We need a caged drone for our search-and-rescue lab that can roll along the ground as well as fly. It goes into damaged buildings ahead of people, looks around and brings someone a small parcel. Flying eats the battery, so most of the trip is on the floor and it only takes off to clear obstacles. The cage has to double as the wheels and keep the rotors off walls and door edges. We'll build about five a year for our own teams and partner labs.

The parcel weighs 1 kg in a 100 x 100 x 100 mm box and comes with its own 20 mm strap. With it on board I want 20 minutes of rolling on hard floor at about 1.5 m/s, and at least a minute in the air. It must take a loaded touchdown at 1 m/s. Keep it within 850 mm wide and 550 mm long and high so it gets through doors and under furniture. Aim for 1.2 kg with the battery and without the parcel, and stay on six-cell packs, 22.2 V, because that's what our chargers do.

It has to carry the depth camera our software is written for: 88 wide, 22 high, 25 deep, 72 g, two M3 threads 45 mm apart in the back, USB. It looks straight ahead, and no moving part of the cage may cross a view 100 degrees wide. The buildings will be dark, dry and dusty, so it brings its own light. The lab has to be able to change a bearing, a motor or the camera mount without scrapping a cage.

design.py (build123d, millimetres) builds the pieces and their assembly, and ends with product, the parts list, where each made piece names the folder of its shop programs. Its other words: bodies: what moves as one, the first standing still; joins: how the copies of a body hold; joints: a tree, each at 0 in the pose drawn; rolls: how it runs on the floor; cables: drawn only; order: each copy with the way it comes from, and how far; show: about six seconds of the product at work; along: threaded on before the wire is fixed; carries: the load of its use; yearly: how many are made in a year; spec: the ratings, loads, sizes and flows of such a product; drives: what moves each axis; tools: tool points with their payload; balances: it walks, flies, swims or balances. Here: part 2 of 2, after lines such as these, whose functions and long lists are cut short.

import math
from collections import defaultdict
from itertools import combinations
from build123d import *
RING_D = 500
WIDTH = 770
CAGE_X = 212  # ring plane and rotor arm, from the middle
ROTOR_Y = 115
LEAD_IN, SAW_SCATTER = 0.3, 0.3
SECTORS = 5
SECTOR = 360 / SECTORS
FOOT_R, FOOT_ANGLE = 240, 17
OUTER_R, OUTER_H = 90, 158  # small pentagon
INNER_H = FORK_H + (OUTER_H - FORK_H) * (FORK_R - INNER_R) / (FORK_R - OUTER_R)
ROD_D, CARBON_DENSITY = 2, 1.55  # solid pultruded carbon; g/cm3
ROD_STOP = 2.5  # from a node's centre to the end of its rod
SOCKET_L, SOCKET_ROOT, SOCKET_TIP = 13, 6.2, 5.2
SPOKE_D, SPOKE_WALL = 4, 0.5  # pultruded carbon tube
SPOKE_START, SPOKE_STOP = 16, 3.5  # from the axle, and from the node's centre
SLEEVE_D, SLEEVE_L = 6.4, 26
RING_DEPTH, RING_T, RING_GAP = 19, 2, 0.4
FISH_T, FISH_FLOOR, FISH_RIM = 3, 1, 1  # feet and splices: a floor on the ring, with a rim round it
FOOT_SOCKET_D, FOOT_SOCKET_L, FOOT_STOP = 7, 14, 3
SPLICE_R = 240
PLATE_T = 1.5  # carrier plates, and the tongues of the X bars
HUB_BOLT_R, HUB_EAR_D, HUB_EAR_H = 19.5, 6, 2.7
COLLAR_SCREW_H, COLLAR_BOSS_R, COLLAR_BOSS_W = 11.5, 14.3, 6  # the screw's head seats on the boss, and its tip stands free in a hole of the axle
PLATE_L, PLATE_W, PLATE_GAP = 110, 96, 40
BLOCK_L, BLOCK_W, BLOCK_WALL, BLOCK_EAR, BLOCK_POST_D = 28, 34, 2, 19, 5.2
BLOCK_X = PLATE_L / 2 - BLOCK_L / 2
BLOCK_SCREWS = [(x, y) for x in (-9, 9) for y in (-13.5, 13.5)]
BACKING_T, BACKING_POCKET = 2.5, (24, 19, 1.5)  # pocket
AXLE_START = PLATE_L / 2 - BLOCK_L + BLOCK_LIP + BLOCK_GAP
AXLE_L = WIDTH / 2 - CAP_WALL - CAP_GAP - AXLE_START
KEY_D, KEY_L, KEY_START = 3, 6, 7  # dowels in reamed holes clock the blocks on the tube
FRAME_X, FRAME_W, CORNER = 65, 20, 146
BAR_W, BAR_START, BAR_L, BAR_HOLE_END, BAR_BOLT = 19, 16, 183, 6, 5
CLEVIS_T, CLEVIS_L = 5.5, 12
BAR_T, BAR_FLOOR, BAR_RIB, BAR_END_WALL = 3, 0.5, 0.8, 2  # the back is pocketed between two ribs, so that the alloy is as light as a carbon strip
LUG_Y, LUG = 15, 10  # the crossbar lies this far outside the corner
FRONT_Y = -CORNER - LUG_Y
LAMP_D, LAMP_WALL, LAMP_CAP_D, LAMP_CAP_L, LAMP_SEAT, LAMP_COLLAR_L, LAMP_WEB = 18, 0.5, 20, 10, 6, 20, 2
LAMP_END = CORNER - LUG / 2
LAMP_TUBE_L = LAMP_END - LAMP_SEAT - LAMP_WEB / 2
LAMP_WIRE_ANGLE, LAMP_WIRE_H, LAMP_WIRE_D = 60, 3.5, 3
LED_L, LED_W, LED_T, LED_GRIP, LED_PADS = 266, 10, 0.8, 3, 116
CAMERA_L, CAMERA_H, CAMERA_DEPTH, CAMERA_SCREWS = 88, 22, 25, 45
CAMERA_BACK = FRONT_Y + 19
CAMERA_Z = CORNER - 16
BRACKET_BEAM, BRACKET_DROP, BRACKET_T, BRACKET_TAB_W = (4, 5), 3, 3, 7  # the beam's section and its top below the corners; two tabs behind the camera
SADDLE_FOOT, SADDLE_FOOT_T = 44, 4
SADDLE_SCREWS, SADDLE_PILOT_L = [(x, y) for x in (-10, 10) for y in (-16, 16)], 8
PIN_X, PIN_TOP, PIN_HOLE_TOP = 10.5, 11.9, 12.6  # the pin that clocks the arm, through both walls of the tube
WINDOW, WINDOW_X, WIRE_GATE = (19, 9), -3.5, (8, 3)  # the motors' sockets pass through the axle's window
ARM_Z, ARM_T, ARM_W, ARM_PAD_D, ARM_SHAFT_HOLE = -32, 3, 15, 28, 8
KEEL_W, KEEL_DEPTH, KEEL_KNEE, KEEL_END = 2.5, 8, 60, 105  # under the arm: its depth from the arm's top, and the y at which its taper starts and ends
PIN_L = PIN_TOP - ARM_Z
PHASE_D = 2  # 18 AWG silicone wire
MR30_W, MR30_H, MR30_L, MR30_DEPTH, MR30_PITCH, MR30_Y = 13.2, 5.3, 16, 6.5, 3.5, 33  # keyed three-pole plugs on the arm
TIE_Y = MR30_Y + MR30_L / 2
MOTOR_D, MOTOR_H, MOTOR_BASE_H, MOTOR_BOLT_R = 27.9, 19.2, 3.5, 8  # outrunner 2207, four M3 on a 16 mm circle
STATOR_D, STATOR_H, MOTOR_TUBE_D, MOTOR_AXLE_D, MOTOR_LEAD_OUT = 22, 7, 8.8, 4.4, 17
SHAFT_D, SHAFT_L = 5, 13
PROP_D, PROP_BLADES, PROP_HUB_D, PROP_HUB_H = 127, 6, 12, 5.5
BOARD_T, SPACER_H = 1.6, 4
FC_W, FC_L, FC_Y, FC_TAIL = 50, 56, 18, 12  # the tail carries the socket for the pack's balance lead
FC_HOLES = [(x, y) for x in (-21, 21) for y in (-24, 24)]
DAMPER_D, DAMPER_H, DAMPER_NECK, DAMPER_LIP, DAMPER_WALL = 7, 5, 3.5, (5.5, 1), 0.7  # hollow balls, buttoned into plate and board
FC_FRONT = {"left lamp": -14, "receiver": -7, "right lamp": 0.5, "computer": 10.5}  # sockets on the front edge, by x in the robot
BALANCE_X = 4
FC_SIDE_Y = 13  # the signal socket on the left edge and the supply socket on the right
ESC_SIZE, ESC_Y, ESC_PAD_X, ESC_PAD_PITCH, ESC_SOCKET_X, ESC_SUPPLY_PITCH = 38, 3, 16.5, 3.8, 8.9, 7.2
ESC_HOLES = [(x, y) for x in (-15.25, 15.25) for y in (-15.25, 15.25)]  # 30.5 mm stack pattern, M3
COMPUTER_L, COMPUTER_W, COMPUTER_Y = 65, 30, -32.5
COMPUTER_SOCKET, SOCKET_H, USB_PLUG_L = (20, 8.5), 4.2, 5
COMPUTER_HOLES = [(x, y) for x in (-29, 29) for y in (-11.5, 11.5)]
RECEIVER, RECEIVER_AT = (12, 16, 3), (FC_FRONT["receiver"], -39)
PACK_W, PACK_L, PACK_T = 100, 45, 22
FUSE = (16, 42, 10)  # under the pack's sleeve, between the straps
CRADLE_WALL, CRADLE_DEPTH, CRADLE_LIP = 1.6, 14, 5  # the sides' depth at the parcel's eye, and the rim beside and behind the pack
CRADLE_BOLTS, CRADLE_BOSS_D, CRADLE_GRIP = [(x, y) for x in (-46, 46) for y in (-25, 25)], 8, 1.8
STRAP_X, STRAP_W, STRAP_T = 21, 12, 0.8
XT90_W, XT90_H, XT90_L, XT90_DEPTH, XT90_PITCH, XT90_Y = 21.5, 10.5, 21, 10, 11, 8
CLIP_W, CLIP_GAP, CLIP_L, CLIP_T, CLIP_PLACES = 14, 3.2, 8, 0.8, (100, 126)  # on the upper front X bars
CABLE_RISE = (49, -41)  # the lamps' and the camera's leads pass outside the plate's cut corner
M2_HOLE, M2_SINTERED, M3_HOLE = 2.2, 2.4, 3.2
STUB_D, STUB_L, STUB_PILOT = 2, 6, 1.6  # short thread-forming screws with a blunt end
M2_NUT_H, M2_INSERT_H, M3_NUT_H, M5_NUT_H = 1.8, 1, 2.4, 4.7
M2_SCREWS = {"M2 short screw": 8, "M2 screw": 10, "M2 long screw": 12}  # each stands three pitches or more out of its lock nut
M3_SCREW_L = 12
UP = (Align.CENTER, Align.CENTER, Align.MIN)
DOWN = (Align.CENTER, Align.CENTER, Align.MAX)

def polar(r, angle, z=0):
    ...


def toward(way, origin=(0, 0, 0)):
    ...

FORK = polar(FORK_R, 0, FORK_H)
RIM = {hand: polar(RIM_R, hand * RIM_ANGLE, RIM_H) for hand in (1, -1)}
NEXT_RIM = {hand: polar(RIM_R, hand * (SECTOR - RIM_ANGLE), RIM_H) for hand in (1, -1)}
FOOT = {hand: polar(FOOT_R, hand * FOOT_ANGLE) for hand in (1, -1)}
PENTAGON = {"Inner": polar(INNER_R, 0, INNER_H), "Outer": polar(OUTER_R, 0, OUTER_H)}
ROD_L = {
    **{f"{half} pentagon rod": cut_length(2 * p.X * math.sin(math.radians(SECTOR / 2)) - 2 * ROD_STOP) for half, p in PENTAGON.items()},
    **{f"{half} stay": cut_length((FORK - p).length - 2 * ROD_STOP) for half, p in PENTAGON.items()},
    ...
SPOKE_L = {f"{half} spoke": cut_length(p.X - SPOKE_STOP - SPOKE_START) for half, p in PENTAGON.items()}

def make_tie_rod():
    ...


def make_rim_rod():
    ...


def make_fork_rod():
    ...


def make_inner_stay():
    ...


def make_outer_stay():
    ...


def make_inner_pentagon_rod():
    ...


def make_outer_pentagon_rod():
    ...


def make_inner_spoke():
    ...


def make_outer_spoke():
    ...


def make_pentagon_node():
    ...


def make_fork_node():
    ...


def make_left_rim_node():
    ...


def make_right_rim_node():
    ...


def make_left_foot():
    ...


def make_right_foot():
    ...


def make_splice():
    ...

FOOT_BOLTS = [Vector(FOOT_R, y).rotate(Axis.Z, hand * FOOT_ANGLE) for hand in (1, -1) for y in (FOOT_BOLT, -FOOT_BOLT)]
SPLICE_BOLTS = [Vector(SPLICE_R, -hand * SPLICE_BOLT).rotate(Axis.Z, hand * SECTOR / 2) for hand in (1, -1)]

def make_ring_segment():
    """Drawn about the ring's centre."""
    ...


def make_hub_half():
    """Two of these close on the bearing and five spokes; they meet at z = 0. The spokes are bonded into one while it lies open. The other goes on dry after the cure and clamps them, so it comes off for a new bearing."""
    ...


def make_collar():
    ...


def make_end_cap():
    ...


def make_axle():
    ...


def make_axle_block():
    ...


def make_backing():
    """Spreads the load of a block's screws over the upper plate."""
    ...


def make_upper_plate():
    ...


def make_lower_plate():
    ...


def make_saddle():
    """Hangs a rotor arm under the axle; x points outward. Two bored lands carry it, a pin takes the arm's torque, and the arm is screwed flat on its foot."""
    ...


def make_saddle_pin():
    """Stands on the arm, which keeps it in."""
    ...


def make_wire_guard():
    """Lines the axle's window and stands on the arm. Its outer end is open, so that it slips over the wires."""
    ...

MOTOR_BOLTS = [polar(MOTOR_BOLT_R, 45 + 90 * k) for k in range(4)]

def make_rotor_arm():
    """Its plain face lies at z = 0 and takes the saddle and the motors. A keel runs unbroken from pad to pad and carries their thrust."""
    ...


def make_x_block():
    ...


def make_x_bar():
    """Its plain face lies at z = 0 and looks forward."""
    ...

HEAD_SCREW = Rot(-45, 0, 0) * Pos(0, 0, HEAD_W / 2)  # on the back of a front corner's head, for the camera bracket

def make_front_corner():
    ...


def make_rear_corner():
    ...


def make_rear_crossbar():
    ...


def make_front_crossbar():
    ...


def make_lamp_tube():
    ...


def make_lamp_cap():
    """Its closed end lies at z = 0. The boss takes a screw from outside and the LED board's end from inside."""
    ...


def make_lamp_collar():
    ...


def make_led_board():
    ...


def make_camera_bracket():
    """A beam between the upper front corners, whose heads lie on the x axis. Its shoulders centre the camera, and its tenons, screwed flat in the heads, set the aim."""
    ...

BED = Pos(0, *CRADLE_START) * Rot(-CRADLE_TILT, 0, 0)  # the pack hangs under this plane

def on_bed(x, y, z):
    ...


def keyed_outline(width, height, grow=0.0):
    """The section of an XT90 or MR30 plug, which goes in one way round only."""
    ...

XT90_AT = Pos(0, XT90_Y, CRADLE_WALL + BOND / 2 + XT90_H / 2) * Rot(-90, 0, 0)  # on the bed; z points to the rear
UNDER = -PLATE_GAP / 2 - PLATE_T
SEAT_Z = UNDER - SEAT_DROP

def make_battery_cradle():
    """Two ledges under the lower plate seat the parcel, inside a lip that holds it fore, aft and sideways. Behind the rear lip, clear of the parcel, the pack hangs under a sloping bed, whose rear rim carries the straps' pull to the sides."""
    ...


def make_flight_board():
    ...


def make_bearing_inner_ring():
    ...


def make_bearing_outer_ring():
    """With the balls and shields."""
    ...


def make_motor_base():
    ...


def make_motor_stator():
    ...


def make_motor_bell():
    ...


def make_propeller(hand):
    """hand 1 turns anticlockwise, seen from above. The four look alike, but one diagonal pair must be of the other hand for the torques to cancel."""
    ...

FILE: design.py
def make_depth_camera():
    """Its back lies at y = 0; imagers and projector look through the flat front glass."""
    with BuildPart() as camera:
        with BuildSketch(Plane.XZ):
            SlotOverall(CAMERA_L, CAMERA_H)
        extrude(amount=CAMERA_DEPTH)
        chamfer(camera.edges().group_by(Axis.Y)[0], 1.5)
        fillet(camera.edges().group_by(Axis.Y)[-1], 2)
        with Locations((0, 3.5 - CAMERA_DEPTH, CAMERA_H / 2)):  # vents
            with GridLocations(11, 0, 6, 1):
                Box(8, 1.6, 2, mode=Mode.SUBTRACT)
        with Locations(Plane.XZ):
            with GridLocations(CAMERA_SCREWS, 0, 2, 1):
                Cylinder(1.5, 5, align=UP, mode=Mode.SUBTRACT)
            with Locations((CAMERA_L / 2 - 10, 0)):  # USB-C plug
                Box(11, 6, 8, align=DOWN)
    return camera.part


def make_speed_controller():
    with BuildPart() as esc:
        with BuildSketch():
            RectangleRounded(ESC_SIZE, ESC_SIZE, 3)
            with Locations(*ESC_HOLES):
                Circle(M3_HOLE / 2, mode=Mode.SUBTRACT)
        extrude(amount=BOARD_T)
        with Locations((0, 0, BOARD_T)):
            with GridLocations(22, ESC_PAD_PITCH, 2, 6):  # switches
                Box(3.3, 3.3, 1, align=UP)
            with GridLocations(2 * ESC_PAD_X, ESC_PAD_PITCH, 2, 6):  # phase pads
                Box(4, 2.6, 0.4, align=UP)
            with GridLocations(9, 9, 2, 2):  # one controller a motor
                Box(4, 4, 1, align=UP)
            with Locations((0, ESC_SIZE / 2 - 2.5)):
                with GridLocations(ESC_SUPPLY_PITCH, 0, 2, 1):  # battery pads
                    Box(4, 5, 3.2, align=UP)
                with GridLocations(2 * ESC_SOCKET_X, 0, 2, 1):  # sockets for the signals and for the flight board's supply
                    Box(5.6, 5, 3, align=UP)
        with GridLocations(22, ESC_PAD_PITCH, 2, 6):
            Box(3.3, 3.3, 1, align=DOWN)
        with GridLocations(3.2, 4.5, 4, 5):  # bulk capacitors
            Box(2.5, 3.2, 2, align=DOWN)
    return esc.part


def make_computer():
    with BuildPart() as computer:
        with BuildSketch():
            RectangleRounded(COMPUTER_L, COMPUTER_W, 3)
            with Locations(*COMPUTER_HOLES):
                Circle(1.35, mode=Mode.SUBTRACT)
        extrude(amount=BOARD_T)
        for x, y, size in ((-2, -2, (15, 14, 1.6)), (-17, -2, (10, 14, 1)), (13, -6, (10, 10, 1.2)), ((COMPUTER_L + USB_PLUG_L - 7) / 2, 0, (7 + USB_PLUG_L, 9, 3.2)), (*COMPUTER_SOCKET, (10, 5, SOCKET_H))):
            with Locations((x, y, BOARD_T)):  # processor, memory, radio, USB-C socket with a short plug, supply and serial socket
                Box(*size, align=UP)
    return computer.part


def sleeved_block(size, radius):
    with BuildPart() as block:
        Box(*size, align=DOWN)
        fillet(block.edges().filter_by(Axis.Y), radius)
    return block.part


def make_receiver():
    return sleeved_block(RECEIVER, 0.5)


def make_battery():
    """With the fuse of its positive lead on the underside."""
    pack = sleeved_block((PACK_W, PACK_L, PACK_T), 3)
    with BuildPart() as battery:
        add(pack)
        with Locations((0, 0, -PACK_T)):
            Box(*FUSE, align=DOWN)
    return battery.part


def keyed_socket(width, height, length, depth):
    outside, inside = keyed_outline(width, height), keyed_outline(width, height, -height / 8)
    with BuildPart() as socket:
        extrude(outside, length)
        with BuildSketch(Plane.XY.offset(length)):
            add(inside)
        extrude(amount=-depth, mode=Mode.SUBTRACT)
    return socket.part


def keyed_plug(width, height, length, depth):
    outside, inside = keyed_outline(width, height), keyed_outline(width, height, -height / 8)
    with BuildPart() as plug:
        extrude(outside, length - depth)
        extrude(inside, -depth)
    return plug.part


def make_battery_socket():
    return keyed_socket(XT90_W, XT90_H, XT90_L, XT90_DEPTH)


def make_battery_plug():
    return keyed_plug(XT90_W, XT90_H, XT90_L, XT90_DEPTH)


def make_phase_socket():
    return keyed_socket(MR30_W, MR30_H, MR30_L, MR30_DEPTH)


def make_phase_plug():
    return keyed_plug(MR30_W, MR30_H, MR30_L, MR30_DEPTH)


def band(bundle, wide, thick, buckle):
    """A strap or tie, closed round a bundle of that outline, with its buckle underneath."""
    with BuildPart() as loop:
        with BuildSketch():
            Polygon(*bundle, align=None)
            offset(amount=thick)
            with Locations((0, bundle[0][1])):
                Rectangle(*buckle, align=(Align.CENTER, Align.MAX))
            Polygon(*bundle, align=None, mode=Mode.SUBTRACT)
        extrude(amount=wide / 2, both=True)
    return loop.part


def make_battery_strap():
    x, y = PACK_L / 2, (PACK_T + CRADLE_WALL) / 2
    return band([(-x, -y), (x, -y), (x, y), (-x, y)], STRAP_W, STRAP_T, (30, 2 * STRAP_T))


def make_cable_tie():
    """Round a phase socket, on which its head lies, and the arm with its keel; the two meet at y = 0."""
    side = [(MR30_W / 2, -MR30_H), (MR30_W / 2, -MR30_H / 4), (ARM_W / 2, 0), (ARM_W / 2, ARM_T), (KEEL_W / 2, KEEL_DEPTH)]
    return band(side + [(-x, y) for x, y in side[::-1]], 2.5, 0.8, (4.5, 3))


def make_cable_clip():
    """Its sticky back lies at z = 0; the leads snap in from the side, under its finger."""
    with BuildPart() as clip:
        with BuildSketch(Plane.XZ):
            with Locations((0, CLIP_T + CLIP_GAP / 2)):
                RectangleRounded(CLIP_W, CLIP_GAP + 2 * CLIP_T, CLIP_T)
                Rectangle(CLIP_W - 2 * CLIP_T, CLIP_GAP, mode=Mode.SUBTRACT)
            with Locations((CLIP_W / 2, CLIP_T + 0.3)):
                Rectangle(3 * CLIP_T, 0.6, mode=Mode.SUBTRACT)
        extrude(amount=CLIP_L / 2, both=True)
    return clip.part


def make_damper():
    """From the plate's face at z = 0 to the board's. Each neck lies in a hole, with a lip behind it."""
    neck, (lip, lip_t), top = DAMPER_NECK / 2, DAMPER_LIP, DAMPER_H + BOARD_T
    with BuildPart() as damper:
        with BuildSketch(Plane.XZ):
            with Locations((0, DAMPER_H / 2)):
                RectangleRounded(DAMPER_D, DAMPER_H, 2)
            with Locations((0, -PLATE_T)):
                Rectangle(2 * neck, top + PLATE_T, align=(Align.CENTER, Align.MIN))
            with Locations((0, -PLATE_T - lip_t / 2), (0, top + lip_t / 2)):
                Rectangle(lip, lip_t)
            with Locations((0, DAMPER_H / 2)):
                RectangleRounded(DAMPER_D - 2 * DAMPER_WALL, DAMPER_H - 2 * DAMPER_WALL, 2 - DAMPER_WALL, mode=Mode.SUBTRACT)
                Rectangle(2 * (neck - DAMPER_WALL), 3 * DAMPER_H, mode=Mode.SUBTRACT)
            split(bisect_by=Plane.YZ)
        revolve(axis=Axis.Z)
    return damper.part


def make_spacer(d, bore):
    with BuildPart() as spacer:
        Cylinder(d / 2, SPACER_H, align=UP)
        Cylinder(bore / 2, SPACER_H, align=UP, mode=Mode.SUBTRACT)
    return spacer.part


def make_screw(d, length, head_d, head_h, crown, key, point=0.0):
    """crown rounds the head; key is its hexagon socket, or the width of a cross recess on a pointed screw."""
    tip = (0.2, point) if point else (0.38 * d, 0.12 * d)
    with BuildPart() as screw:
        with BuildSketch(Plane.XZ):
            Polygon((0, -length), (tip[0], -length), (d / 2, tip[1] - length), (d / 2, 0), (head_d / 2, 0), (head_d / 2, head_h), (0, head_h), align=None)
            fillet(vertices().group_by(Axis.Y)[-1].sort_by(Axis.X)[-1], crown)
        revolve(axis=Axis.Z)
        with BuildSketch(Plane.XY.offset(head_h)):
            if point:
                Rectangle(key, 0.5)
                Rectangle(0.5, key)
            else:
                RegularPolygon(key / 2, 6, major_radius=False)
        extrude(amount=-0.55 * head_h, mode=Mode.SUBTRACT)
    return screw.part


def make_nut(d, flats, height, insert=0.0):
    with BuildPart() as nut:
        with BuildSketch():
            RegularPolygon(flats / 2, 6, major_radius=False)
        extrude(amount=height)
        if insert:
            with Locations((0, 0, height)):
                Cone(0.47 * flats, 0.4 * flats, insert, align=UP)
        Cylinder(d / 2, height + insert, align=UP, mode=Mode.SUBTRACT)
    return nut.part


def make_dowel():
    with BuildPart() as dowel:
        Cylinder(KEY_D / 2, KEY_L, align=UP)
        chamfer(dowel.edges().filter_by(GeomType.CIRCLE), LEAD_IN)
    return dowel.part


# ---------------------------------------------------------------- Places, in the order of assembly
HOME = Pos(0, 0, RING_D / 2)
FLIP = Rot(180, 0, 0)
SIDES = {"left": HOME * Rot(0, 0, 180), "right": HOME}  # x points outward
PLACES, BODIES, JOINS, ORDER = defaultdict(list), defaultdict(list, frame=[]), [], []


def way_of(at, way=(0, 0, 1)):
    return (at * Pos(way)).position - at.position


def copy_of(piece, at, body="frame"):
    PLACES[piece].append(at)
    BODIES[body].append(f"{piece}-{len(PLACES[piece])}")
    return BODIES[body][-1]


def step(steps, copies, way, travel):
    steps.append({"put": copies, "from": [round(v, 5) for v in Vector(way).normalized()], "travel": travel})


def fit(steps, piece, at, way=(0, 0, 1), travel=20, body="frame", bonded=()):
    """One copy, which comes from that way of its own frame and is bonded to some that are there."""
    copy = copy_of(piece, at, body)
    step(steps, [copy], way_of(at, way), travel)
    JOINS.extend([copy, other, "glue"] for other in bonded)
    return copy


def fit_all(steps, piece, places, way=(0, 0, 1), travel=20, body="frame"):
    copies = [copy_of(piece, at, body) for at in places]
    step(steps, copies, way_of(places[0], way), travel)
    return copies


def bolt(steps, places, grip, body="frame", screw="M2 screw"):
    """Screws whose heads bear at these places, and their lock nuts."""
    fit_all(steps, screw, places, travel=14, body=body)
    fit_all(steps, f"{screw[:2]} nut", [at * Pos(0, 0, -grip) * FLIP for at in places], travel=10, body=body)


def group(name):
    ORDER.append({"group": name, "steps": []})
    return ORDER[-1]["steps"]


def along_x(x):
    """A frame on the axle, with z along it and x upright."""
    return Pos(x, 0, 0) * Plane((0, 0, 0), x_dir=(0, 0, 1), z_dir=(1, 0, 0)).location


def half_cage(name, half, frame, body):
    """Bonded on a jig, from the open hub outward. The bearing and the hub's other half go in when the epoxy has cured."""
    steps, p = group(name), PENTAGON[half]
    hub_at = frame * Pos(0, 0, p.Z)
    sectors = [frame * Rot(0, 0, k * SECTOR) for k in range(SECTORS)]

    def rod(piece, sector, a, b, bonded, way=1, travel=SOCKET_L, start=ROD_STOP):
        middle = a + (b - a).normalized() * (start + ROD_L[piece] / 2)
        return fit(steps, piece, sector * toward(b - a, middle).location, (0, 0, way), travel, body, bonded)

    lower, nodes = fit(steps, "Hub half", hub_at * FLIP, body=body), []
    for sector in sectors:
        middle = (SPOKE_START + SPOKE_L[f"{half} spoke"] / 2, 0, p.Z)
        spoke = fit(steps, f"{half} spoke", sector * Pos(middle) * Rot(0, 90, 0), (-1, 0, 0), body=body, bonded=[lower])
        nodes.append(fit(steps, "Pentagon node", sector * Pos(p), (1, 0, 0), SLEEVE_L, body, [spoke]))
    for k, sector in enumerate(sectors):
        piece = f"{half} pentagon rod"
        rod(piece, sector, p.rotate(Axis.Z, SECTOR), p, [nodes[k], nodes[(k + 1) % SECTORS]], travel=ROD_L[piece] + SOCKET_L)
    rims = []
    for sector, node in zip(sectors, nodes):
        stay = rod(f"{half} stay", sector, p, FORK, [node])
        fork = fit(steps, "Fork node", sector * Pos(FORK), FORK - p, SOCKET_L, body, [stay])
        rims.append({})
        for hand, word in ((1, "Left"), (-1, "Right")):
            branch = rod("Fork rod", sector, FORK, RIM[hand], [fork])
            rims[-1][hand] = fit(steps, f"{word} rim node", sector * Pos(RIM[hand]), RIM[hand] - FORK, SOCKET_L, body, [branch])
    for k, sector in enumerate(sectors):
        rod("Rim rod", sector, NEXT_RIM[1], RIM[1], [rims[k][1], rims[(k + 1) % SECTORS][-1]], travel=ROD_L["Rim rod"] + SOCKET_L)
    for sector, rim in zip(sectors, rims):
        for hand, word in ((1, "Left"), (-1, "Right")):
            tie = rod("Tie rod", sector, RIM[hand], FOOT[hand], [rim[hand]])
            way = (FOOT[hand] - RIM[hand]).rotate(Axis.Z, -hand * FOOT_ANGLE)
            fit(steps, f"{word} foot", sector * Rot(0, 0, hand * FOOT_ANGLE) * Pos(FOOT_R, 0), way, FOOT_SOCKET_L, body, [tie])
    step(steps, [copy_of("Bearing outer ring", hub_at, body), copy_of("Bearing inner ring", hub_at)], way_of(hub_at), 10)
    fit(steps, "Hub half", hub_at, body=body)
    bolt(steps, [hub_at * Pos(polar(HUB_BOLT_R, (k + 0.5) * SECTOR, HUB_EAR_H)) for k in range(SECTORS)], 2 * HUB_EAR_H, body)


def ring_bolts(steps, frame, holes, body):
    """Each nut is brought in over the rim."""
    face = RING_T / 2 + FISH_FLOOR
    places = [(frame * Rot(0, 0, k * SECTOR) * Pos(hole.X, hole.Y, face), hole) for k in range(SECTORS) for hole in holes]
    fit_all(steps, "M2 short screw", [at for at, _ in places], travel=12, body=body)
    for at, hole in places:
        nut = copy_of("M2 nut", at * Pos(0, 0, -2 * face) * FLIP, body)
        steps.append({"put": [nut], "path": [way_of(at, (0, 0, -6)), way_of(at, hole.normalized() * 2 * RING_DEPTH)]})


def rolling_ring(name, frame, body):
    steps = group(name)
    joints = [frame * Rot(0, 0, (k + 0.5) * SECTOR) for k in range(SECTORS)]
    segments = [fit(steps, "Ring segment", frame * Rot(0, 0, k * SECTOR) * Pos(0, 0, -RING_T / 2), body=body) for k in range(SECTORS)]
    for k, joint in enumerate(joints):
        for face in (joint, joint * FLIP):
            fit(steps, "Splice", face * Pos(SPLICE_R, 0), body=body, bonded=[segments[k], segments[(k + 1) % SECTORS]])
    ring_bolts(steps, frame, SPLICE_BOLTS, body)
    return segments


def rotor_arm(name, side):
    """Gives for each rotor its name, place, base and bell."""
    steps, at = group(name), HOME * Pos(CAGE_X if side == "right" else -CAGE_X, 0, ARM_Z)
    arm, rotors = fit(steps, "Rotor arm", at * FLIP), []
    for end, turn in (("front", 180), ("rear", 0)):
        motor, rotor = at * Rot(0, 0, turn) * Pos(0, ROTOR_Y), f"{side} {end} rotor"
        parts = [copy_of("Motor base", motor), copy_of("Motor stator", motor), copy_of("Motor bell", motor, rotor)]
        step(steps, parts, (0, 0, 1), 20)
        fit_all(steps, "M3 short screw", [motor * Pos(hole) * Pos(0, 0, -ARM_T) * FLIP for hole in MOTOR_BOLTS])
        hand = "Anticlockwise" if (side == "right") == (end == "front") else "Clockwise"
        fit(steps, f"{hand} propeller", motor * Pos(0, 0, MOTOR_H), body=rotor)
        fit(steps, "Propeller nut", motor * Pos(0, 0, MOTOR_H + PROP_HUB_H), body=rotor)
        rotors.append((rotor, motor.position, parts[0], parts[2]))
    return arm, rotors


def motor_plugs(side, arm):
    """Each socket takes its plug and is then tied to the arm beside the saddle, where a finger reaches it through the lattice."""
    for end, turn in (("first", 0), ("second", 180)):
        steps, along = group(f"{side} {end} plug"), SIDES[side] * Pos(CAGE_X, 0, ARM_Z) * Rot(0, 0, turn)
        at = along * Pos(0, MR30_Y, MR30_H / 2) * Rot(-90, 0, 0)
        socket = fit(steps, "Phase socket", at)
        plug = fit(steps, "Phase plug", at * Pos(0, 0, MR30_L), travel=MR30_DEPTH + 2)
        step(ORDER, [f"@{side} {end} plug"], (0, 0, 1), 8)
        tie = copy_of("Cable tie", along * Pos(0, TIE_Y) * Rot(-90, 0, 0))
        ORDER.append({"put": [tie], "in_place": "tied"})
        JOINS.extend([[tie, arm, "tie"], [tie, socket, "tie"], [plug, socket, "press"]])  # held by its sprung contacts, and pulled by hand


def lamp(name, at):
    steps = group(name)
    foot = fit(steps, "Lamp cap", at * Pos(0, 0, -LAMP_END))
    board = fit(steps, "LED board", at * Plane((0, LED_T / 2, 0), x_dir=(0, 0, 1), z_dir=(0, -1, 0)).location, (1, 0, 0), bonded=[foot])
    middle = (LAMP_TUBE_L + LAMP_WEB) / 2
    lower = fit(steps, "Lamp tube", at * Pos(0, 0, -middle), travel=2 * LAMP_END, bonded=[foot])
    collar = fit(steps, "Lamp collar", at, travel=LAMP_END + LAMP_COLLAR_L, bonded=[lower])
    upper = fit(steps, "Lamp tube", at * Pos(0, 0, middle), travel=LAMP_END, bonded=[collar])
    fit(steps, "Lamp cap", at * Pos(0, 0, LAMP_END) * Rot(0, 180, 0), (0, 0, -1), bonded=[upper, board])


def board_on_spacers(steps, piece, at, holes, screw, spacer):
    """at lies on the face of a carrier plate, with z pointing away from it."""
    fit_all(steps, spacer, [at * Pos(hole) for hole in holes])
    fit(steps, piece, at * Pos(0, 0, SPACER_H))
    bolt(steps, [at * Pos(hole) * Pos(0, 0, -PLATE_T) * FLIP for hole in holes], PLATE_T + SPACER_H + BOARD_T, screw=screw)


def key(steps, at, bonded):
    fit(steps, "Dowel", at * FLIP * Pos(0, 0, KEY_START), travel=30, bonded=bonded)


def pinned_collar(piece, hub, way, travel):
    """Slid up to a bearing; its screw goes in from below."""
    at = hub * Rot(0, 0, 180)
    fit(ORDER, piece, at, (0, 0, way), travel)
    fit(ORDER, "Short tapping screw", at * toward((1, 0, 0), (COLLAR_BOSS_R, 0, COLLAR_SCREW_H)).location, travel=STUB_L + 2)


FLOOR, ROOF = HOME * Pos(0, 0, -PLATE_GAP / 2), HOME * Pos(0, 0, PLATE_GAP / 2) * Rot(0, 180, 0)

# The lower plate with speed controller and computer
fit(ORDER, "Lower plate", FLOOR * Pos(0, 0, -PLATE_T))
board_on_spacers(ORDER, "Speed controller", FLOOR * Pos(0, ESC_Y), ESC_HOLES, "M3 screw", "M3 spacer")

board_on_spacers(ORDER, "Computer", FLOOR * Pos(0, COMPUTER_Y), COMPUTER_HOLES, "M2 long screw", "M2 spacer")

# The axle halves with their blocks
AXLES = {}
for side, outward in SIDES.items():
    steps = group(f"{side} axle")
    AXLES[side] = fit(steps, "Axle", outward)
    for piece, x, way in (("Axle block", BLOCK_X, -1), ("X block", FRAME_X, 1)):
        block = fit(steps, piece, outward * Pos(x, 0), (way, 0, 0), AXLE_L if way > 0 else 2 * BLOCK_L, bonded=[AXLES[side]])
        key(steps, outward * Pos(x, 0), [block])
    step(ORDER, [f"@{side} axle"], way_of(outward, (1, 0, 0)), 40)
    fit_all(ORDER, "Tapping screw", [outward * Pos(BLOCK_X + x, y, -PLATE_GAP / 2 - PLATE_T) * FLIP for x, y in BLOCK_SCREWS])

# The cradle with the battery's socket. While the carrier is open, the battery leads and the phase wires are soldered to the speed controller.
# The phase wires come with their sockets on: they are fed in at the axle's window, and the sockets are stowed in the tube, so that collars, bearing and saddle slide over them.
CRADLE = fit(ORDER, "Battery cradle", HOME, (0, 0, -1))
bolt(ORDER, [HOME * Pos(x, y, UNDER - CRADLE_GRIP) * FLIP for x, y in CRADLE_BOLTS], PLATE_T + CRADLE_GRIP, screw="M2 short screw")
SOCKET = fit(ORDER, "Battery socket", HOME * BED * XT90_AT, bonded=[CRADLE])

# The upper plate with flight-control board and receiver
steps = group("upper plate")
UPPER_PLATE = fit(steps, "Upper plate", HOME * Pos(0, 0, PLATE_GAP / 2))
DAMPERS = fit_all(steps, "Damper", [ROOF * Pos(x, FC_Y + y) for x, y in FC_HOLES])
FLIGHT_BOARD = fit(steps, "Flight board", ROOF * Pos(0, FC_Y, DAMPER_H))
JOINS += [[damper, other, "snap"] for damper in DAMPERS for other in (UPPER_PLATE, FLIGHT_BOARD)]
fit(steps, "Receiver", HOME * Pos(*RECEIVER_AT, PLATE_GAP / 2), (0, 0, -1), bonded=[UPPER_PLATE])
step(ORDER, ["@upper plate"], (0, 0, 1), 40)
for outward in SIDES.values():
    top = outward * Pos(BLOCK_X, 0, PLATE_GAP / 2 + PLATE_T)
    fit(ORDER, "Backing", top)
    fit_all(ORDER, "Tapping screw", [top * Pos(x, y, BACKING_T) for x, y in BLOCK_SCREWS])

# X bars, crossbars, corners, camera and lamps
CORNERS = {135: ("Front", Rot(0, 0, 0)), 225: ("Front", Rot(0, 180, 0)), 45: ("Rear", Rot(0, 0, 180)), 315: ("Rear", FLIP)}
CROSSBARS = {}
for hand in (-1, 1):
    for angle, (end, turn) in CORNERS.items():
        diagonal = HOME * Pos(hand * FRAME_X, 0) * Rot(angle, 0, 0)
        diagonal *= Rot(0, 180, 0) if way_of(diagonal).Z < 0 else Pos()  # the screws' heads lie on top
        backward = diagonal * Rot(0, 180, 0) if way_of(diagonal).Y < 0 else diagonal
        bar = copy_of("X bar", backward * Pos(0, BAR_START + BAR_L / 2, -PLATE_T / 2))
        step(ORDER, [bar], (hand, 0, 0), 2 * FRAME_W)
        for r in CLIP_PLACES if angle == 135 else ():
            fit(ORDER, "Cable clip", HOME * Pos(hand * (FRAME_X - 1), 0) * Rot(-45, 0, 0) * Pos(0, -r, BAR_FLOOR - PLATE_T / 2), bonded=[bar])
        at = HOME * Pos(hand * FRAME_X, 0) * turn * Pos(0, -CORNER, CORNER)
        fitting = copy_of(f"{end} corner", at)
        step(ORDER, [fitting], (hand, 0, 0), 2 * FRAME_W)
        for r in (BAR_START + BAR_HOLE_END, BAR_START + BAR_L - BAR_HOLE_END):
            bolt(ORDER, [diagonal * Pos(x, r, CLEVIS_T / 2) for x in (-BAR_BOLT, BAR_BOLT)], CLEVIS_T)
        if hand < 0:
            CROSSBARS[angle] = copy_of(f"{end} crossbar", HOME * turn * Pos(0, FRONT_Y, CORNER) * along_x(0))
            step(ORDER, [CROSSBARS[angle]], (1, 0, 0), 2 * FRAME_W)
        if (hand, angle) != (1, 135):  # this corner is only pinned by its lamp's screw, so that the camera bracket can be changed
            JOINS.append([fitting, CROSSBARS[angle], "glue"])
    if hand < 0:
        fit(ORDER, "Camera bracket", HOME * Pos(0, -CORNER, CORNER), (1, 0, 0), FRAME_W)
fit_all(ORDER, "Short tapping screw", [HOME * Pos(hand * FRAME_X, -CORNER, CORNER) * HEAD_SCREW for hand in (-1, 1)])
CAMERA_AT = HOME * Pos(0, CAMERA_BACK, CAMERA_Z)
fit(ORDER, "Depth camera", CAMERA_AT, (0, -1, 0), 40)
fit_all(ORDER, "M3 short screw", [CAMERA_AT * Pos(x * CAMERA_SCREWS / 2, BRACKET_T) * Rot(-90, 0, 0) for x in (1, -1)])
for side, hand in (("left", -1), ("right", 1)):
    at = HOME * Pos(hand * FRAME_X, FRONT_Y)
    lamp(f"{side} lamp", at)
    step(ORDER, [f"@{side} lamp"], (0, -1, 0), 40)
    for end in (at, at * FLIP):
        fit(ORDER, "Long tapping screw", end * Pos(0, 0, CORNER + LUG / 2))

# Each side: inner half cage, rotor arm, ring, outer half cage
ROTORS, TYRES = [], {}
for side, outward in SIDES.items():
    out, cage = way_of(outward, (1, 0, 0)), f"{side} cage"
    plane = outward * along_x(CAGE_X)
    inner_hub, outer_hub = plane * Pos(0, 0, -INNER_H), plane * Pos(0, 0, OUTER_H)
    pinned_collar("Collar", inner_hub * FLIP, -1, AXLE_L)
    half_cage(f"{side} inner half", "Inner", plane * FLIP, cage)
    step(ORDER, [f"@{side} inner half"], out, AXLE_L)
    pinned_collar("Collar", inner_hub, 1, AXLE_L)
    fit(ORDER, "Saddle", outward * Pos(CAGE_X, 0), (1, 0, 0), CAGE_X)
    fit(ORDER, "Saddle pin", outward * Pos(CAGE_X + PIN_X, 0, ARM_Z), (0, 0, -1), PIN_L + 5)  # once the two sockets are drawn out of the window, since it bars the tube
    fit(ORDER, "Wire guard", outward * Pos(CAGE_X + WINDOW_X, 0), (0, 0, -1), 40)
    arm, rotors = rotor_arm(f"{side} arm", side)
    ROTORS += rotors
    step(ORDER, [f"@{side} arm"], (0, 0, -1), 60)
    fit_all(ORDER, "Tapping screw", [outward * Pos(CAGE_X + x, y, ARM_Z - ARM_T) * FLIP for x, y in SADDLE_SCREWS])
    motor_plugs(side, arm)
    TYRES[cage] = rolling_ring(f"{side} ring", plane, cage)
    step(ORDER, [f"@{side} ring"], out, CAGE_X)
    pinned_collar("Collar", outer_hub * FLIP, -1, 40)
    half_cage(f"{side} outer half", "Outer", plane, cage)
    step(ORDER, [f"@{side} outer half"], out, CAGE_X)
    ring_bolts(ORDER, plane, FOOT_BOLTS, cage)
    pinned_collar("End cap", outer_hub, 1, 20)

# The battery
PACK = fit(ORDER, "Battery", HOME * BED * Pos(0, PACK_L / 2), (0, 0, -1))
for x in (STRAP_X, -STRAP_X):
    strap = copy_of("Battery strap", HOME * BED * Pos(x, PACK_L / 2, (CRADLE_WALL - PACK_T) / 2) * Plane.YZ.location)
    ORDER.append({"put": [strap], "in_place": "tied"})
    JOINS += [[strap, PACK, "tie"], [strap, CRADLE, "tie"]]  # closed by hook and loop
JOINS.append([fit(ORDER, "Battery plug", HOME * BED * XT90_AT * Pos(0, 0, XT90_L)), SOCKET, "press"])  # held by its sprung contacts, and pulled by hand


# ---------------------------------------------------------------- Wiring
def lead(d, finish, *corners):
    """A cable on the frame along these corners, each rounded to a little over three diameters."""
    points = [Vector(p) + HOME.position for p in corners]
    ways = [(b - a).normalized() for a, b in zip(points, points[1:])]
    through, radius = [(points[0], ways[0])], 3.15 * d
    for p, a, b in zip(points[1:], ways, ways[1:]):
        half = math.radians(a.get_angle(b)) / 2
        reach, sag = radius * math.tan(half), radius * (1 / math.cos(half) - 1)
        middle = [(p + (b - a).normalized() * sag, (a + b).normalized())] if half > 0.4 else []
        through += [(p - a * reach, a), *middle, (p + b * reach, b)]
    return {"d": d, "finish": finish, "through": [["frame", p, way] for p, way in [*through, (points[-1], ways[-1])]]}


def on_bar(x, r, d, lift=0):
    """In the clips on an upper front X bar, r from the axle, or lifted over its rib."""
    h = BAR_FLOOR - PLATE_T / 2 + CLIP_T + d / 2 + 0.1 + lift
    return (x, (h - r) / math.sqrt(2), (h + r) / math.sqrt(2))


LOW_BOARD, HIGH_BOARD = SPACER_H + BOARD_T - PLATE_GAP / 2, PLATE_GAP / 2 - DAMPER_H - BOARD_T  # the faces that carry the parts
FC_EDGE, FC_MOUTH, ESC_REAR = FC_Y - FC_L / 2, HIGH_BOARD - 1.5, ESC_Y + ESC_SIZE / 2
BATTERY_D, USB_D, LINK_D, THIN_D = 5.5, 3, 2.4, 1.6
BLACK, RED = "black rubber", "red rubber"


def phase_wires(side, end, k):
    """From its pad into the axle, through the inner bearing and down through the saddle to the socket; and from the plug to the motor."""
    pitch = PHASE_D + 0.2
    pad, lane, high, low = ESC_Y + end * (k + 0.5) * ESC_PAD_PITCH, end * pitch / 2, k * pitch - 0.5, ARM_Z + pitch / 2
    drop, pin = (side * (CAGE_X + (k - 1) * spread) for spread in (pitch, MR30_PITCH))
    axis, plug, motor = ARM_Z + MR30_H / 2, MR30_Y + 2 * MR30_L - MR30_DEPTH, ROTOR_Y - MOTOR_LEAD_OUT
    return [lead(PHASE_D, BLACK, (side * ESC_PAD_X, pad, LOW_BOARD + 0.4), (side * ESC_PAD_X, pad, high), (side * (AXLE_START + 7), lane, high), (drop, lane, high), (drop, lane, low),
                 (drop, end * (SADDLE_FOOT / 2 + 1), low), (pin, end * (MR30_Y - 2), axis), (pin, end * MR30_Y, axis)),
            lead(PHASE_D, BLACK, (pin, end * plug, axis), (pin, end * (plug + 4), axis), (drop, end * (motor - 10), low), (drop, end * motor, low))]


def battery_leads(pole, finish):
    """Pack to plug, and socket to speed controller. The two loops behind the pack lie one inside the other."""
    axis, x, pad = XT90_AT.position.Z, pole * XT90_PITCH / 2, pole * ESC_SUPPLY_PITCH / 2
    out, rear, low = -x - STRAP_X - 16, PACK_L + 22 + 4 * pole, 4 - PACK_T
    return [lead(BATTERY_D, finish, on_bed(out, PACK_L, low), on_bed(out, rear, low), on_bed(x, rear, axis), on_bed(x, XT90_Y + 2 * XT90_L - XT90_DEPTH, axis)),
            lead(BATTERY_D, finish, on_bed(x, XT90_Y, axis), on_bed(x, 0, axis), (pad, ESC_REAR + 14, LOW_BOARD + 1.6), (pad, ESC_REAR, LOW_BOARD + 1.6))]


def balance_lead():
    x, rear, low, socket, z = PACK_W / 2 - 6, PACK_L + 10, 4 - PACK_T, FC_Y + FC_L / 2 + FC_TAIL, HIGH_BOARD - 3
    return lead(USB_D, BLACK, on_bed(x, PACK_L, low), on_bed(x, rear, low), on_bed(x, rear, 12), (x, socket + 16, z), (BALANCE_X, socket + 16, z), (BALANCE_X, socket, z))


def controller_link(side):
    y, loop, low, x = FC_Y + FC_SIDE_Y, side * (FC_W / 2 + 10), LOW_BOARD + 1.5, side * ESC_SOCKET_X
    return lead(LINK_D, BLACK, (side * (FC_W / 2 - 2), y, FC_MOUTH), (loop, y, FC_MOUTH), (loop, y, low), (x, y, low), (x, ESC_REAR, low))


def lamp_lead(side, socket):
    (rise_x, rise_y), x, lane = CABLE_RISE, side * FRAME_X, FC_EDGE - 14
    way, cap = polar(1, 90 + side * LAMP_WIRE_ANGLE), Vector(x, FRONT_Y, LAMP_END - LAMP_WIRE_H)
    return lead(THIN_D, BLACK, (socket, FC_EDGE + 2, FC_MOUTH), (socket, lane, FC_MOUTH), (side * 24, lane, HIGH_BOARD + 1), (side * rise_x, rise_y + 2, FC_MOUTH),
                (side * rise_x, rise_y + 2, 50), on_bar(x, 88, THIN_D), on_bar(x, 165, THIN_D), on_bar(x - side * 14, 183, THIN_D, 4), cap + way * 19, cap + way * 4.5,
                cap + way * 4.5 - Vector(0, 0, 11), (x - side * 1.5, FRONT_Y + (LED_T + THIN_D) / 2, LED_PADS + 3), (x - side * 1.5, FRONT_Y + (LED_T + THIN_D) / 2, LED_PADS))


def camera_lead():
    (rise_x, rise_y), x, plug = CABLE_RISE, FRAME_X - 5, CAMERA_L / 2 - 10
    return lead(USB_D, BLACK, (COMPUTER_L / 2 + USB_PLUG_L, COMPUTER_Y, LOW_BOARD + 1.6), (rise_x - 1, COMPUTER_Y, LOW_BOARD + 1.6), (rise_x - 1, rise_y - 2, 10), (rise_x - 1, rise_y - 2, 54),
                on_bar(x, 82, USB_D, 3), on_bar(x, 92, USB_D), on_bar(x, 134, USB_D), on_bar(x, 146, USB_D, 3), (plug, CAMERA_BACK + 24, CAMERA_Z), (plug, CAMERA_BACK + 8, CAMERA_Z))


def computer_link():
    x, (socket_x, socket_y) = FC_FRONT["computer"], COMPUTER_SOCKET
    return lead(LINK_D, BLACK, (x, FC_EDGE + 2, FC_MOUTH), (x, FC_EDGE - 4, FC_MOUTH), (socket_x, COMPUTER_Y + socket_y, FC_MOUTH - 1), (socket_x, COMPUTER_Y + socket_y, LOW_BOARD + SOCKET_H))


def receiver_lead():
    x, edge, z = RECEIVER_AT[0], RECEIVER_AT[1] + RECEIVER[1] / 2, PLATE_GAP / 2 - RECEIVER[2] / 2
    return lead(THIN_D, BLACK, (x, FC_EDGE + 2, FC_MOUTH), (x, FC_EDGE - 4, FC_MOUTH), (x, edge + 4, z), (x, edge, z))


# Rail 22.2 V, 44 A in loaded hover and 111 A for seconds: battery > slow 100 A fuse under its sleeve > XT90 plug > 10 AWG leads > speed controller.
#   Each motor: one 45 A channel, limited to 28 A > three 18 AWG phase wires > MR30 plug on the arm > the motor's leads. The motors have no sensors and no brakes.
#   Flight board, 1 A: speed controller > supply link > 2 A fuse. Each lamp, 0.12 A at most: lamp switch on the flight board > two-core lead.
# Rail 5 V, 1.3 A: converter on the flight board > computer link (six cores, with the serial line) and receiver lead (four cores); computer > USB lead > camera.
# Rail 3.3 V, 0.1 A: regulator on the flight board, for its controller and inertial sensor; controller > signal link (six cores, with the current reading) > speed controller.
# The pack's protection: the balance lead (nine cores) brings each cell's tap and the thermistor to the flight board, which also counts the charge.
#   It warns by radio, then lands: at a fifth of the charge, at 60 deg C, or at 3.5 V on any cell, corrected for the sag at the measured current.
# Stop: the radio's kill switch or a lost signal disarms all four channels. Pulling the plug is the hard stop.
CABLES = [
    *battery_leads(1, RED), *battery_leads(-1, BLACK), balance_lead(),
    *[wire for side in (1, -1) for end in (1, -1) for k in range(3) for wire in phase_wires(side, end, k)],
    controller_link(1), controller_link(-1), computer_link(), receiver_lead(), camera_lead(),
    lamp_lead(-1, FC_FRONT["left lamp"]), lamp_lead(1, FC_FRONT["right lamp"]),
]

if __name__ == "__main__":
    def copies(name, piece):
        return [at * piece for at in PLACES[name]]

    assembly = Compound(children=[
        *copies("Ring segment", make_ring_segment()),  # Ring segment
        *copies("Splice", make_splice()),  # Splice
        *copies("Left foot", make_left_foot()),  # Left foot
        *copies("Right foot", make_right_foot()),  # Right foot
        *copies("Left rim node", make_left_rim_node()),  # Left rim node
        *copies("Right rim node", make_right_rim_node()),  # Right rim node
        *copies("Fork node", make_fork_node()),  # Fork node
        *copies("Pentagon node", make_pentagon_node()),  # Pentagon node
        *copies("Tie rod", make_tie_rod()),  # Tie rod
        *copies("Rim rod", make_rim_rod()),  # Rim rod
        *copies("Fork rod", make_fork_rod()),  # Fork rod
        *copies("Inner stay", make_inner_stay()),  # Inner stay
        *copies("Outer stay", make_outer_stay()),  # Outer stay
        *copies("Inner pentagon rod", make_inner_pentagon_rod()),  # Inner pentagon rod
        *copies("Outer pentagon rod", make_outer_pentagon_rod()),  # Outer pentagon rod
        *copies("Inner spoke", make_inner_spoke()),  # Inner spoke
        *copies("Outer spoke", make_outer_spoke()),  # Outer spoke
        *copies("Hub half", make_hub_half()),  # Hub half
        *copies("Bearing outer ring", make_bearing_outer_ring()),  # Bearing outer ring
        *copies("Bearing inner ring", make_bearing_inner_ring()),  # Bearing inner ring
        *copies("Collar", make_collar()),  # Collar
        *copies("End cap", make_end_cap()),  # End cap
        *copies("Axle", make_axle()),  # Axle
        *copies("Axle block", make_axle_block()),  # Axle block
        *copies("Backing", make_backing()),  # Backing
        *copies("Upper plate", make_upper_plate()),  # Upper plate
        *copies("Lower plate", make_lower_plate()),  # Lower plate
        *copies("Saddle", make_saddle()),  # Saddle
        *copies("Saddle pin", make_saddle_pin()),  # Saddle pin
        *copies("Wire guard", make_wire_guard()),  # Wire guard
        *copies("Rotor arm", make_rotor_arm()),  # Rotor arm
        *copies("Motor base", make_motor_base()),  # Motor base
        *copies("Motor stator", make_motor_stator()),  # Motor stator
        *copies("Motor bell", make_motor_bell()),  # Motor bell
        *copies("Anticlockwise propeller", make_propeller(1)),  # Anticlockwise propeller
        *copies("Clockwise propeller", make_propeller(-1)),  # Clockwise propeller
        *copies("X block", make_x_block()),  # X block
        *copies("X bar", make_x_bar()),  # X bar
        *copies("Front corner", make_front_corner()),  # Front corner
        *copies("Rear corner", make_rear_corner()),  # Rear corner
        *copies("Front crossbar", make_front_crossbar()),  # Front crossbar
        *copies("Rear crossbar", make_rear_crossbar()),  # Rear crossbar
        *copies("Lamp tube", make_lamp_tube()),  # Lamp tube
        *copies("Lamp cap", make_lamp_cap()),  # Lamp cap
        *copies("Lamp collar", make_lamp_collar()),  # Lamp collar
        *copies("LED board", make_led_board()),  # LED board
        *copies("Camera bracket", make_camera_bracket()),  # Camera bracket
        *copies("Depth camera", make_depth_camera()),  # Depth camera
        *copies("Flight board", make_flight_board()),  # Flight board
        *copies("Speed controller", make_speed_controller()),  # Speed controller
        *copies("Computer", make_computer()),  # Computer
        *copies("Receiver", make_receiver()),  # Receiver
        *copies("Battery cradle", make_battery_cradle()),  # Battery cradle
        *copies("Battery", make_battery()),  # Battery
        *copies("Battery strap", make_battery_strap()),  # Battery strap
        *copies("Battery socket", make_battery_socket()),  # Battery socket
        *copies("Battery plug", make_battery_plug()),  # Battery plug
        *copies("Phase socket", make_phase_socket()),  # Phase socket
        *copies("Phase plug", make_phase_plug()),  # Phase plug
        *copies("Cable tie", make_cable_tie()),  # Cable tie
        *copies("Cable clip", make_cable_clip()),  # Cable clip
        *copies("Damper", make_damper()),  # Damper
        *copies("M2 spacer", make_spacer(4, M2_HOLE)),  # M2 spacer
        *copies("M3 spacer", make_spacer(6, M3_HOLE)),  # M3 spacer
        *copies("M2 short screw", make_screw(2, M2_SCREWS["M2 short screw"], 3.8, 2, 0.2, 1.5)),  # M2 short screw
        *copies("M2 screw", make_screw(2, M2_SCREWS["M2 screw"], 3.8, 2, 0.2, 1.5)),  # M2 screw
        *copies("M2 long screw", make_screw(2, M2_SCREWS["M2 long screw"], 3.8, 2, 0.2, 1.5)),  # M2 long screw
        *copies("M2 nut", make_nut(2, 4, M2_NUT_H, M2_INSERT_H)),  # M2 nut
        *copies("M3 screw", make_screw(3, M3_SCREW_L, 5.7, 1.65, 1.4, 2)),  # M3 screw
        *copies("M3 short screw", make_screw(3, 6, 5.7, 1.65, 1.4, 2)),  # M3 short screw
        *copies("M3 nut", make_nut(3, 5.5, M3_NUT_H, 1.6)),  # M3 nut
        *copies("Propeller nut", make_nut(SHAFT_D, 8, M5_NUT_H, 1.5)),  # Propeller nut
        *copies("Tapping screw", make_screw(2.2, 9.5, 4.2, 1.8, 0.8, 2, 1.8)),  # Tapping screw
        *copies("Long tapping screw", make_screw(2.2, 16, 4.2, 1.8, 0.8, 2, 1.8)),  # Long tapping screw
        *copies("Short tapping screw", make_screw(STUB_D, STUB_L, 3.5, 1.4, 0.6, 1.5)),  # Short tapping screw
        *copies("Dowel", make_dowel()),  # Dowel
    ])

ALLOY, LAMINATE = "aluminium 7075-T6", "PA6-GF30"
MOTOR = "brushless outrunner motor 2207, 1400 KV, 25.2 V 28 A, shaft 5, wide red base"
BEARING = "thin section ball bearing 6704 ZZ, 20 x 27 x 4, 0.73 kN"


def made(material, finish, *names):
    return {name: {"folder": name.lower().replace(" ", "_"), "material": material, "finish": finish} for name in names}


def carbon(what, length, area, finish):
    return {"bought": f"pultruded carbon fibre {what}, cut to {length:g}", "material": "carbon fibre epoxy", "finish": finish, "grams": round(area * length * CARBON_DENSITY / 1000, 2)}


def light_alloy(what, grams, *threads):
    return {"bought": f"aluminium {what}, 7075-T6", "material": ALLOY, "finish": "black anodised", "grams": grams, "threads": list(threads)}


def tapped(d, pitch, start, end, male=False):
    return {"male": male, "d": d, "pitch": pitch, "from": list(start), "to": list(end)}


def spin(turns):
    """One diagonal pair turns against the other."""
    return {name: 360 * turns * (1 if ("right" in name) == ("front" in name) else -1) for name, *_ in ROTORS}


product = {
    "name": "Twin-cage rolling and flying quadrotor",
    "yearly": 5,
    "pieces": {
        **made(ALLOY, "black anodised", "Axle", "Saddle pin", "Rotor arm", "Front crossbar", "Rear crossbar"),
        **made(ALLOY, "grey anodised", "X bar"),
        **made(LAMINATE, "#1c1c1c plastic", "Ring segment", "Upper plate", "Lower plate"),
        **made("PA12", "#2a2a2a plastic", "Splice", "Left foot", "Right foot", "Left rim node", "Right rim node", "Fork node", "Pentagon node", "Hub half", "Collar", "End cap", "Axle block",
               "Backing", "Saddle", "Wire guard", "X block", "Front corner", "Rear corner", "Camera bracket", "Battery cradle"),
        **made("PC", "#cfcfc8 plastic", "Lamp tube"),
        **made("PA12", "#cfcfc8 plastic", "Lamp cap", "Lamp collar"),
        **made("FR4", "white plastic", "LED board"),
        **made("FR4", "black plastic", "Flight board"),
        **{name: carbon(f"rod, diameter {ROD_D}", length, math.pi * ROD_D**2 / 4, "#1c1c1c plastic") for name, length in ROD_L.items()},
        **{name: carbon(f"tube {SPOKE_D} x {SPOKE_D - 2 * SPOKE_WALL:g}", SPOKE_L[name], math.pi * (SPOKE_D - SPOKE_WALL) * SPOKE_WALL, finish)
           for name, finish in (("Inner spoke", "#1c1c1c plastic"), ("Outer spoke", "#707070 plastic"))},
        "Bearing outer ring": {"bought": BEARING, "material": "bearing steel", "finish": "ground steel", "grams": 3.5},
        "Bearing inner ring": {"bought": BEARING, "material": "bearing steel", "finish": "ground steel", "grams": 2.2},
        "Motor base": {"bought": MOTOR, "material": "aluminium 7075", "finish": "#8c1812 paint", "grams": 4.6,
                       "threads": [tapped(3, 0.5, hole, hole + Vector(0, 0, MOTOR_BASE_H)) for hole in MOTOR_BOLTS]},
        "Motor stator": {"bought": MOTOR, "material": "copper on silicon steel", "finish": "copper", "grams": 13.9},
        "Motor bell": {"bought": MOTOR, "material": "aluminium and steel", "finish": "#2a2a2a paint", "grams": 14.5,
                       "threads": [tapped(SHAFT_D, 0.8, (0, 0, MOTOR_H), (0, 0, MOTOR_H + SHAFT_L), male=True)]},
        **{f"{hand} propeller": {"bought": f"six-blade propeller 5 inch, {hand.lower()}, bore 5", "material": "PC", "finish": "#0a7f9e plastic", "grams": 5.5} for hand in ("Anticlockwise", "Clockwise")},
        "Depth camera": {"bought": "stereo depth camera with colour and infrared imagers, USB-C, 5 V 2 W", "material": "aluminium", "finish": "#5a5a5a paint", "grams": 72,
                         "threads": [tapped(3, 0.5, (x * CAMERA_SCREWS / 2, 0, 0), (x * CAMERA_SCREWS / 2, -5, 0)) for x in (1, -1)]},
        "Speed controller": {"bought": "four-channel brushless speed controller 4 x 45 A, 11 to 26 V, with bulk capacitors and current sensor", "material": "FR4", "finish": "black plastic", "grams": 13},
        "Computer": {"bought": "single-board computer 65 x 30 with USB 3 and Wi-Fi, 5 V 4 W", "material": "FR4", "finish": "black plastic", "grams": 11},
        "Receiver": {"bought": "radio receiver 2.4 GHz with chip aerial, serial, 5 V 0.3 W", "material": "FR4", "finish": "black plastic", "grams": 1},
        "Battery": {"bought": "lithium polymer battery pack 6S, 22.2 V, 1300 mAh, 120C, flat, with slow 100 A 32 V fuse in the positive lead under the sleeve, thermistor and balance lead", "material": "lithium polymer", "finish": "black plastic", "grams": 210},
        "Battery strap": {"bought": "hook-and-loop battery strap 12 x 200", "material": "fabric", "finish": "black fabric", "grams": 1.5},
        "Battery socket": {"bought": "XT90 connector, male, 90 A, 120 A for 10 s", "material": "PA6", "finish": "black plastic", "grams": 7},
        "Battery plug": {"bought": "XT90 connector, female, anti-spark, 90 A, 120 A for 10 s", "material": "PA6", "finish": "black plastic", "grams": 8},
        "Phase socket": {"bought": "MR30 three-pole connector, female, 30 A", "material": "PA6", "finish": "black plastic", "grams": 1.4},
        "Phase plug": {"bought": "MR30 three-pole connector, male, 30 A", "material": "PA6", "finish": "black plastic", "grams": 1.2},
        "Cable tie": {"bought": "low-profile nylon tie 2.5 wide, closed round a flat arm", "material": "PA6", "finish": "black plastic", "grams": 0.2},
        "Cable clip": {"bought": "self-adhesive flat cable clip 14 x 8, nylon", "material": "PA6", "finish": "black plastic", "grams": 0.25},
        "Damper": {"bought": "hollow silicone anti-vibration ball 7 x 5, for 3.5 holes, 0.7 N/mm", "material": "silicone", "finish": "black rubber", "grams": 0.16},
        "M2 spacer": {"bought": "round spacer M2 x 4, bore 2.2, outside 4, nylon", "material": "PA6", "finish": "black plastic", "grams": 0.04},
        "M3 spacer": {"bought": "round spacer M3 x 4, bore 3.2, outside 6, nylon", "material": "PA6", "finish": "black plastic", "grams": 0.09},
        **{name: light_alloy(f"socket cap screw M2 x {length}", round(0.055 + 0.007 * length, 2), tapped(2, 0.4, (0, 0, 0), (0, 0, -length), male=True)) for name, length in M2_SCREWS.items()},
        "M2 nut": light_alloy("nylon-insert lock nut M2", 0.07, tapped(2, 0.4, (0, 0, 0), (0, 0, M2_NUT_H))),
        "M3 screw": light_alloy(f"button head screw M3 x {M3_SCREW_L}", 0.28, tapped(3, 0.5, (0, 0, 0), (0, 0, -M3_SCREW_L), male=True)),
        "M3 nut": light_alloy("nylon-insert lock nut M3", 0.17, tapped(3, 0.5, (0, 0, 0), (0, 0, M3_NUT_H))),
        "Propeller nut": {**light_alloy("nylon-insert lock nut M5", 0.55, tapped(SHAFT_D, 0.8, (0, 0, 0), (0, 0, M5_NUT_H))), "finish": "grey anodised"},
        **{name: {"bought": size, "finish": "blackened steel"} for name, size in {  # the short M3 screws go in with thread locker
            "M3 short screw": "ISO7380 M3x6", "Tapping screw": "TAPPING 2.2x9.5", "Long tapping screw": "TAPPING 2.2x16"}.items()},
        "Short tapping screw": {"bought": f"thread-forming screw for plastics {STUB_D} x {STUB_L}, pan head, blunt end", "material": "steel", "finish": "blackened steel", "grams": 0.19,
                                "threads": [tapped(STUB_D, -0.8, (0, 0, 0), (0, 0, -STUB_L), male=True)]},
        "Dowel": {"bought": "ISO2338 3x6"},
    },
    "bodies": BODIES,
    "joins": JOINS,
    "joints": [
        *[{"name": f"{side} cage", "type": "hinge", "on": "frame", "moves": f"{side} cage", "at": (outward * Pos(CAGE_X, 0)).position, "axis": [1, 0, 0]} for side, outward in SIDES.items()],
        *[{"name": name, "type": "hinge", "on": "frame", "moves": name, "at": at, "axis": [0, 0, 1]} for name, at, *_ in ROTORS],
    ],
    # 6.8 mN m an ampere, a winding that suits the six steep blades: 16 A in loaded hover, 17 A rated, 28 A at the controller's limit; 28,000 rpm at the rated load
    "drives": [{"joint": name, "by": [base, bell], "rated": 0.116, "peak": 0.19, "speed": 168000, "brake": False} for name, _, base, bell in ROTORS],
    "rolls": {"along": [0, -1, 0], "wheels": [[cage, *segments] for cage, segments in TYRES.items()]},
    "balances": True,
    "tools": [{"on": CRADLE, "at": (HOME * Pos(0, 0, SEAT_Z)).position, "payload_kg": 1}],
    "carries": [{"on": [CRADLE], "newtons": 10}],
    "cables": CABLES,
    "order": ORDER,
    "show": [
        {"move": spin(2), "seconds": 1},
        {"light": True, "seconds": 0.5},
        {"move": {**spin(8), "roll": 900}, "seconds": 2.5},
        {"move": {**spin(14), "roll": 0}, "seconds": 2.5},
    ],
    "spec": {"size": [WIDTH, RING_D, RING_D], "grams": 1200, "volts": 22.2},
}
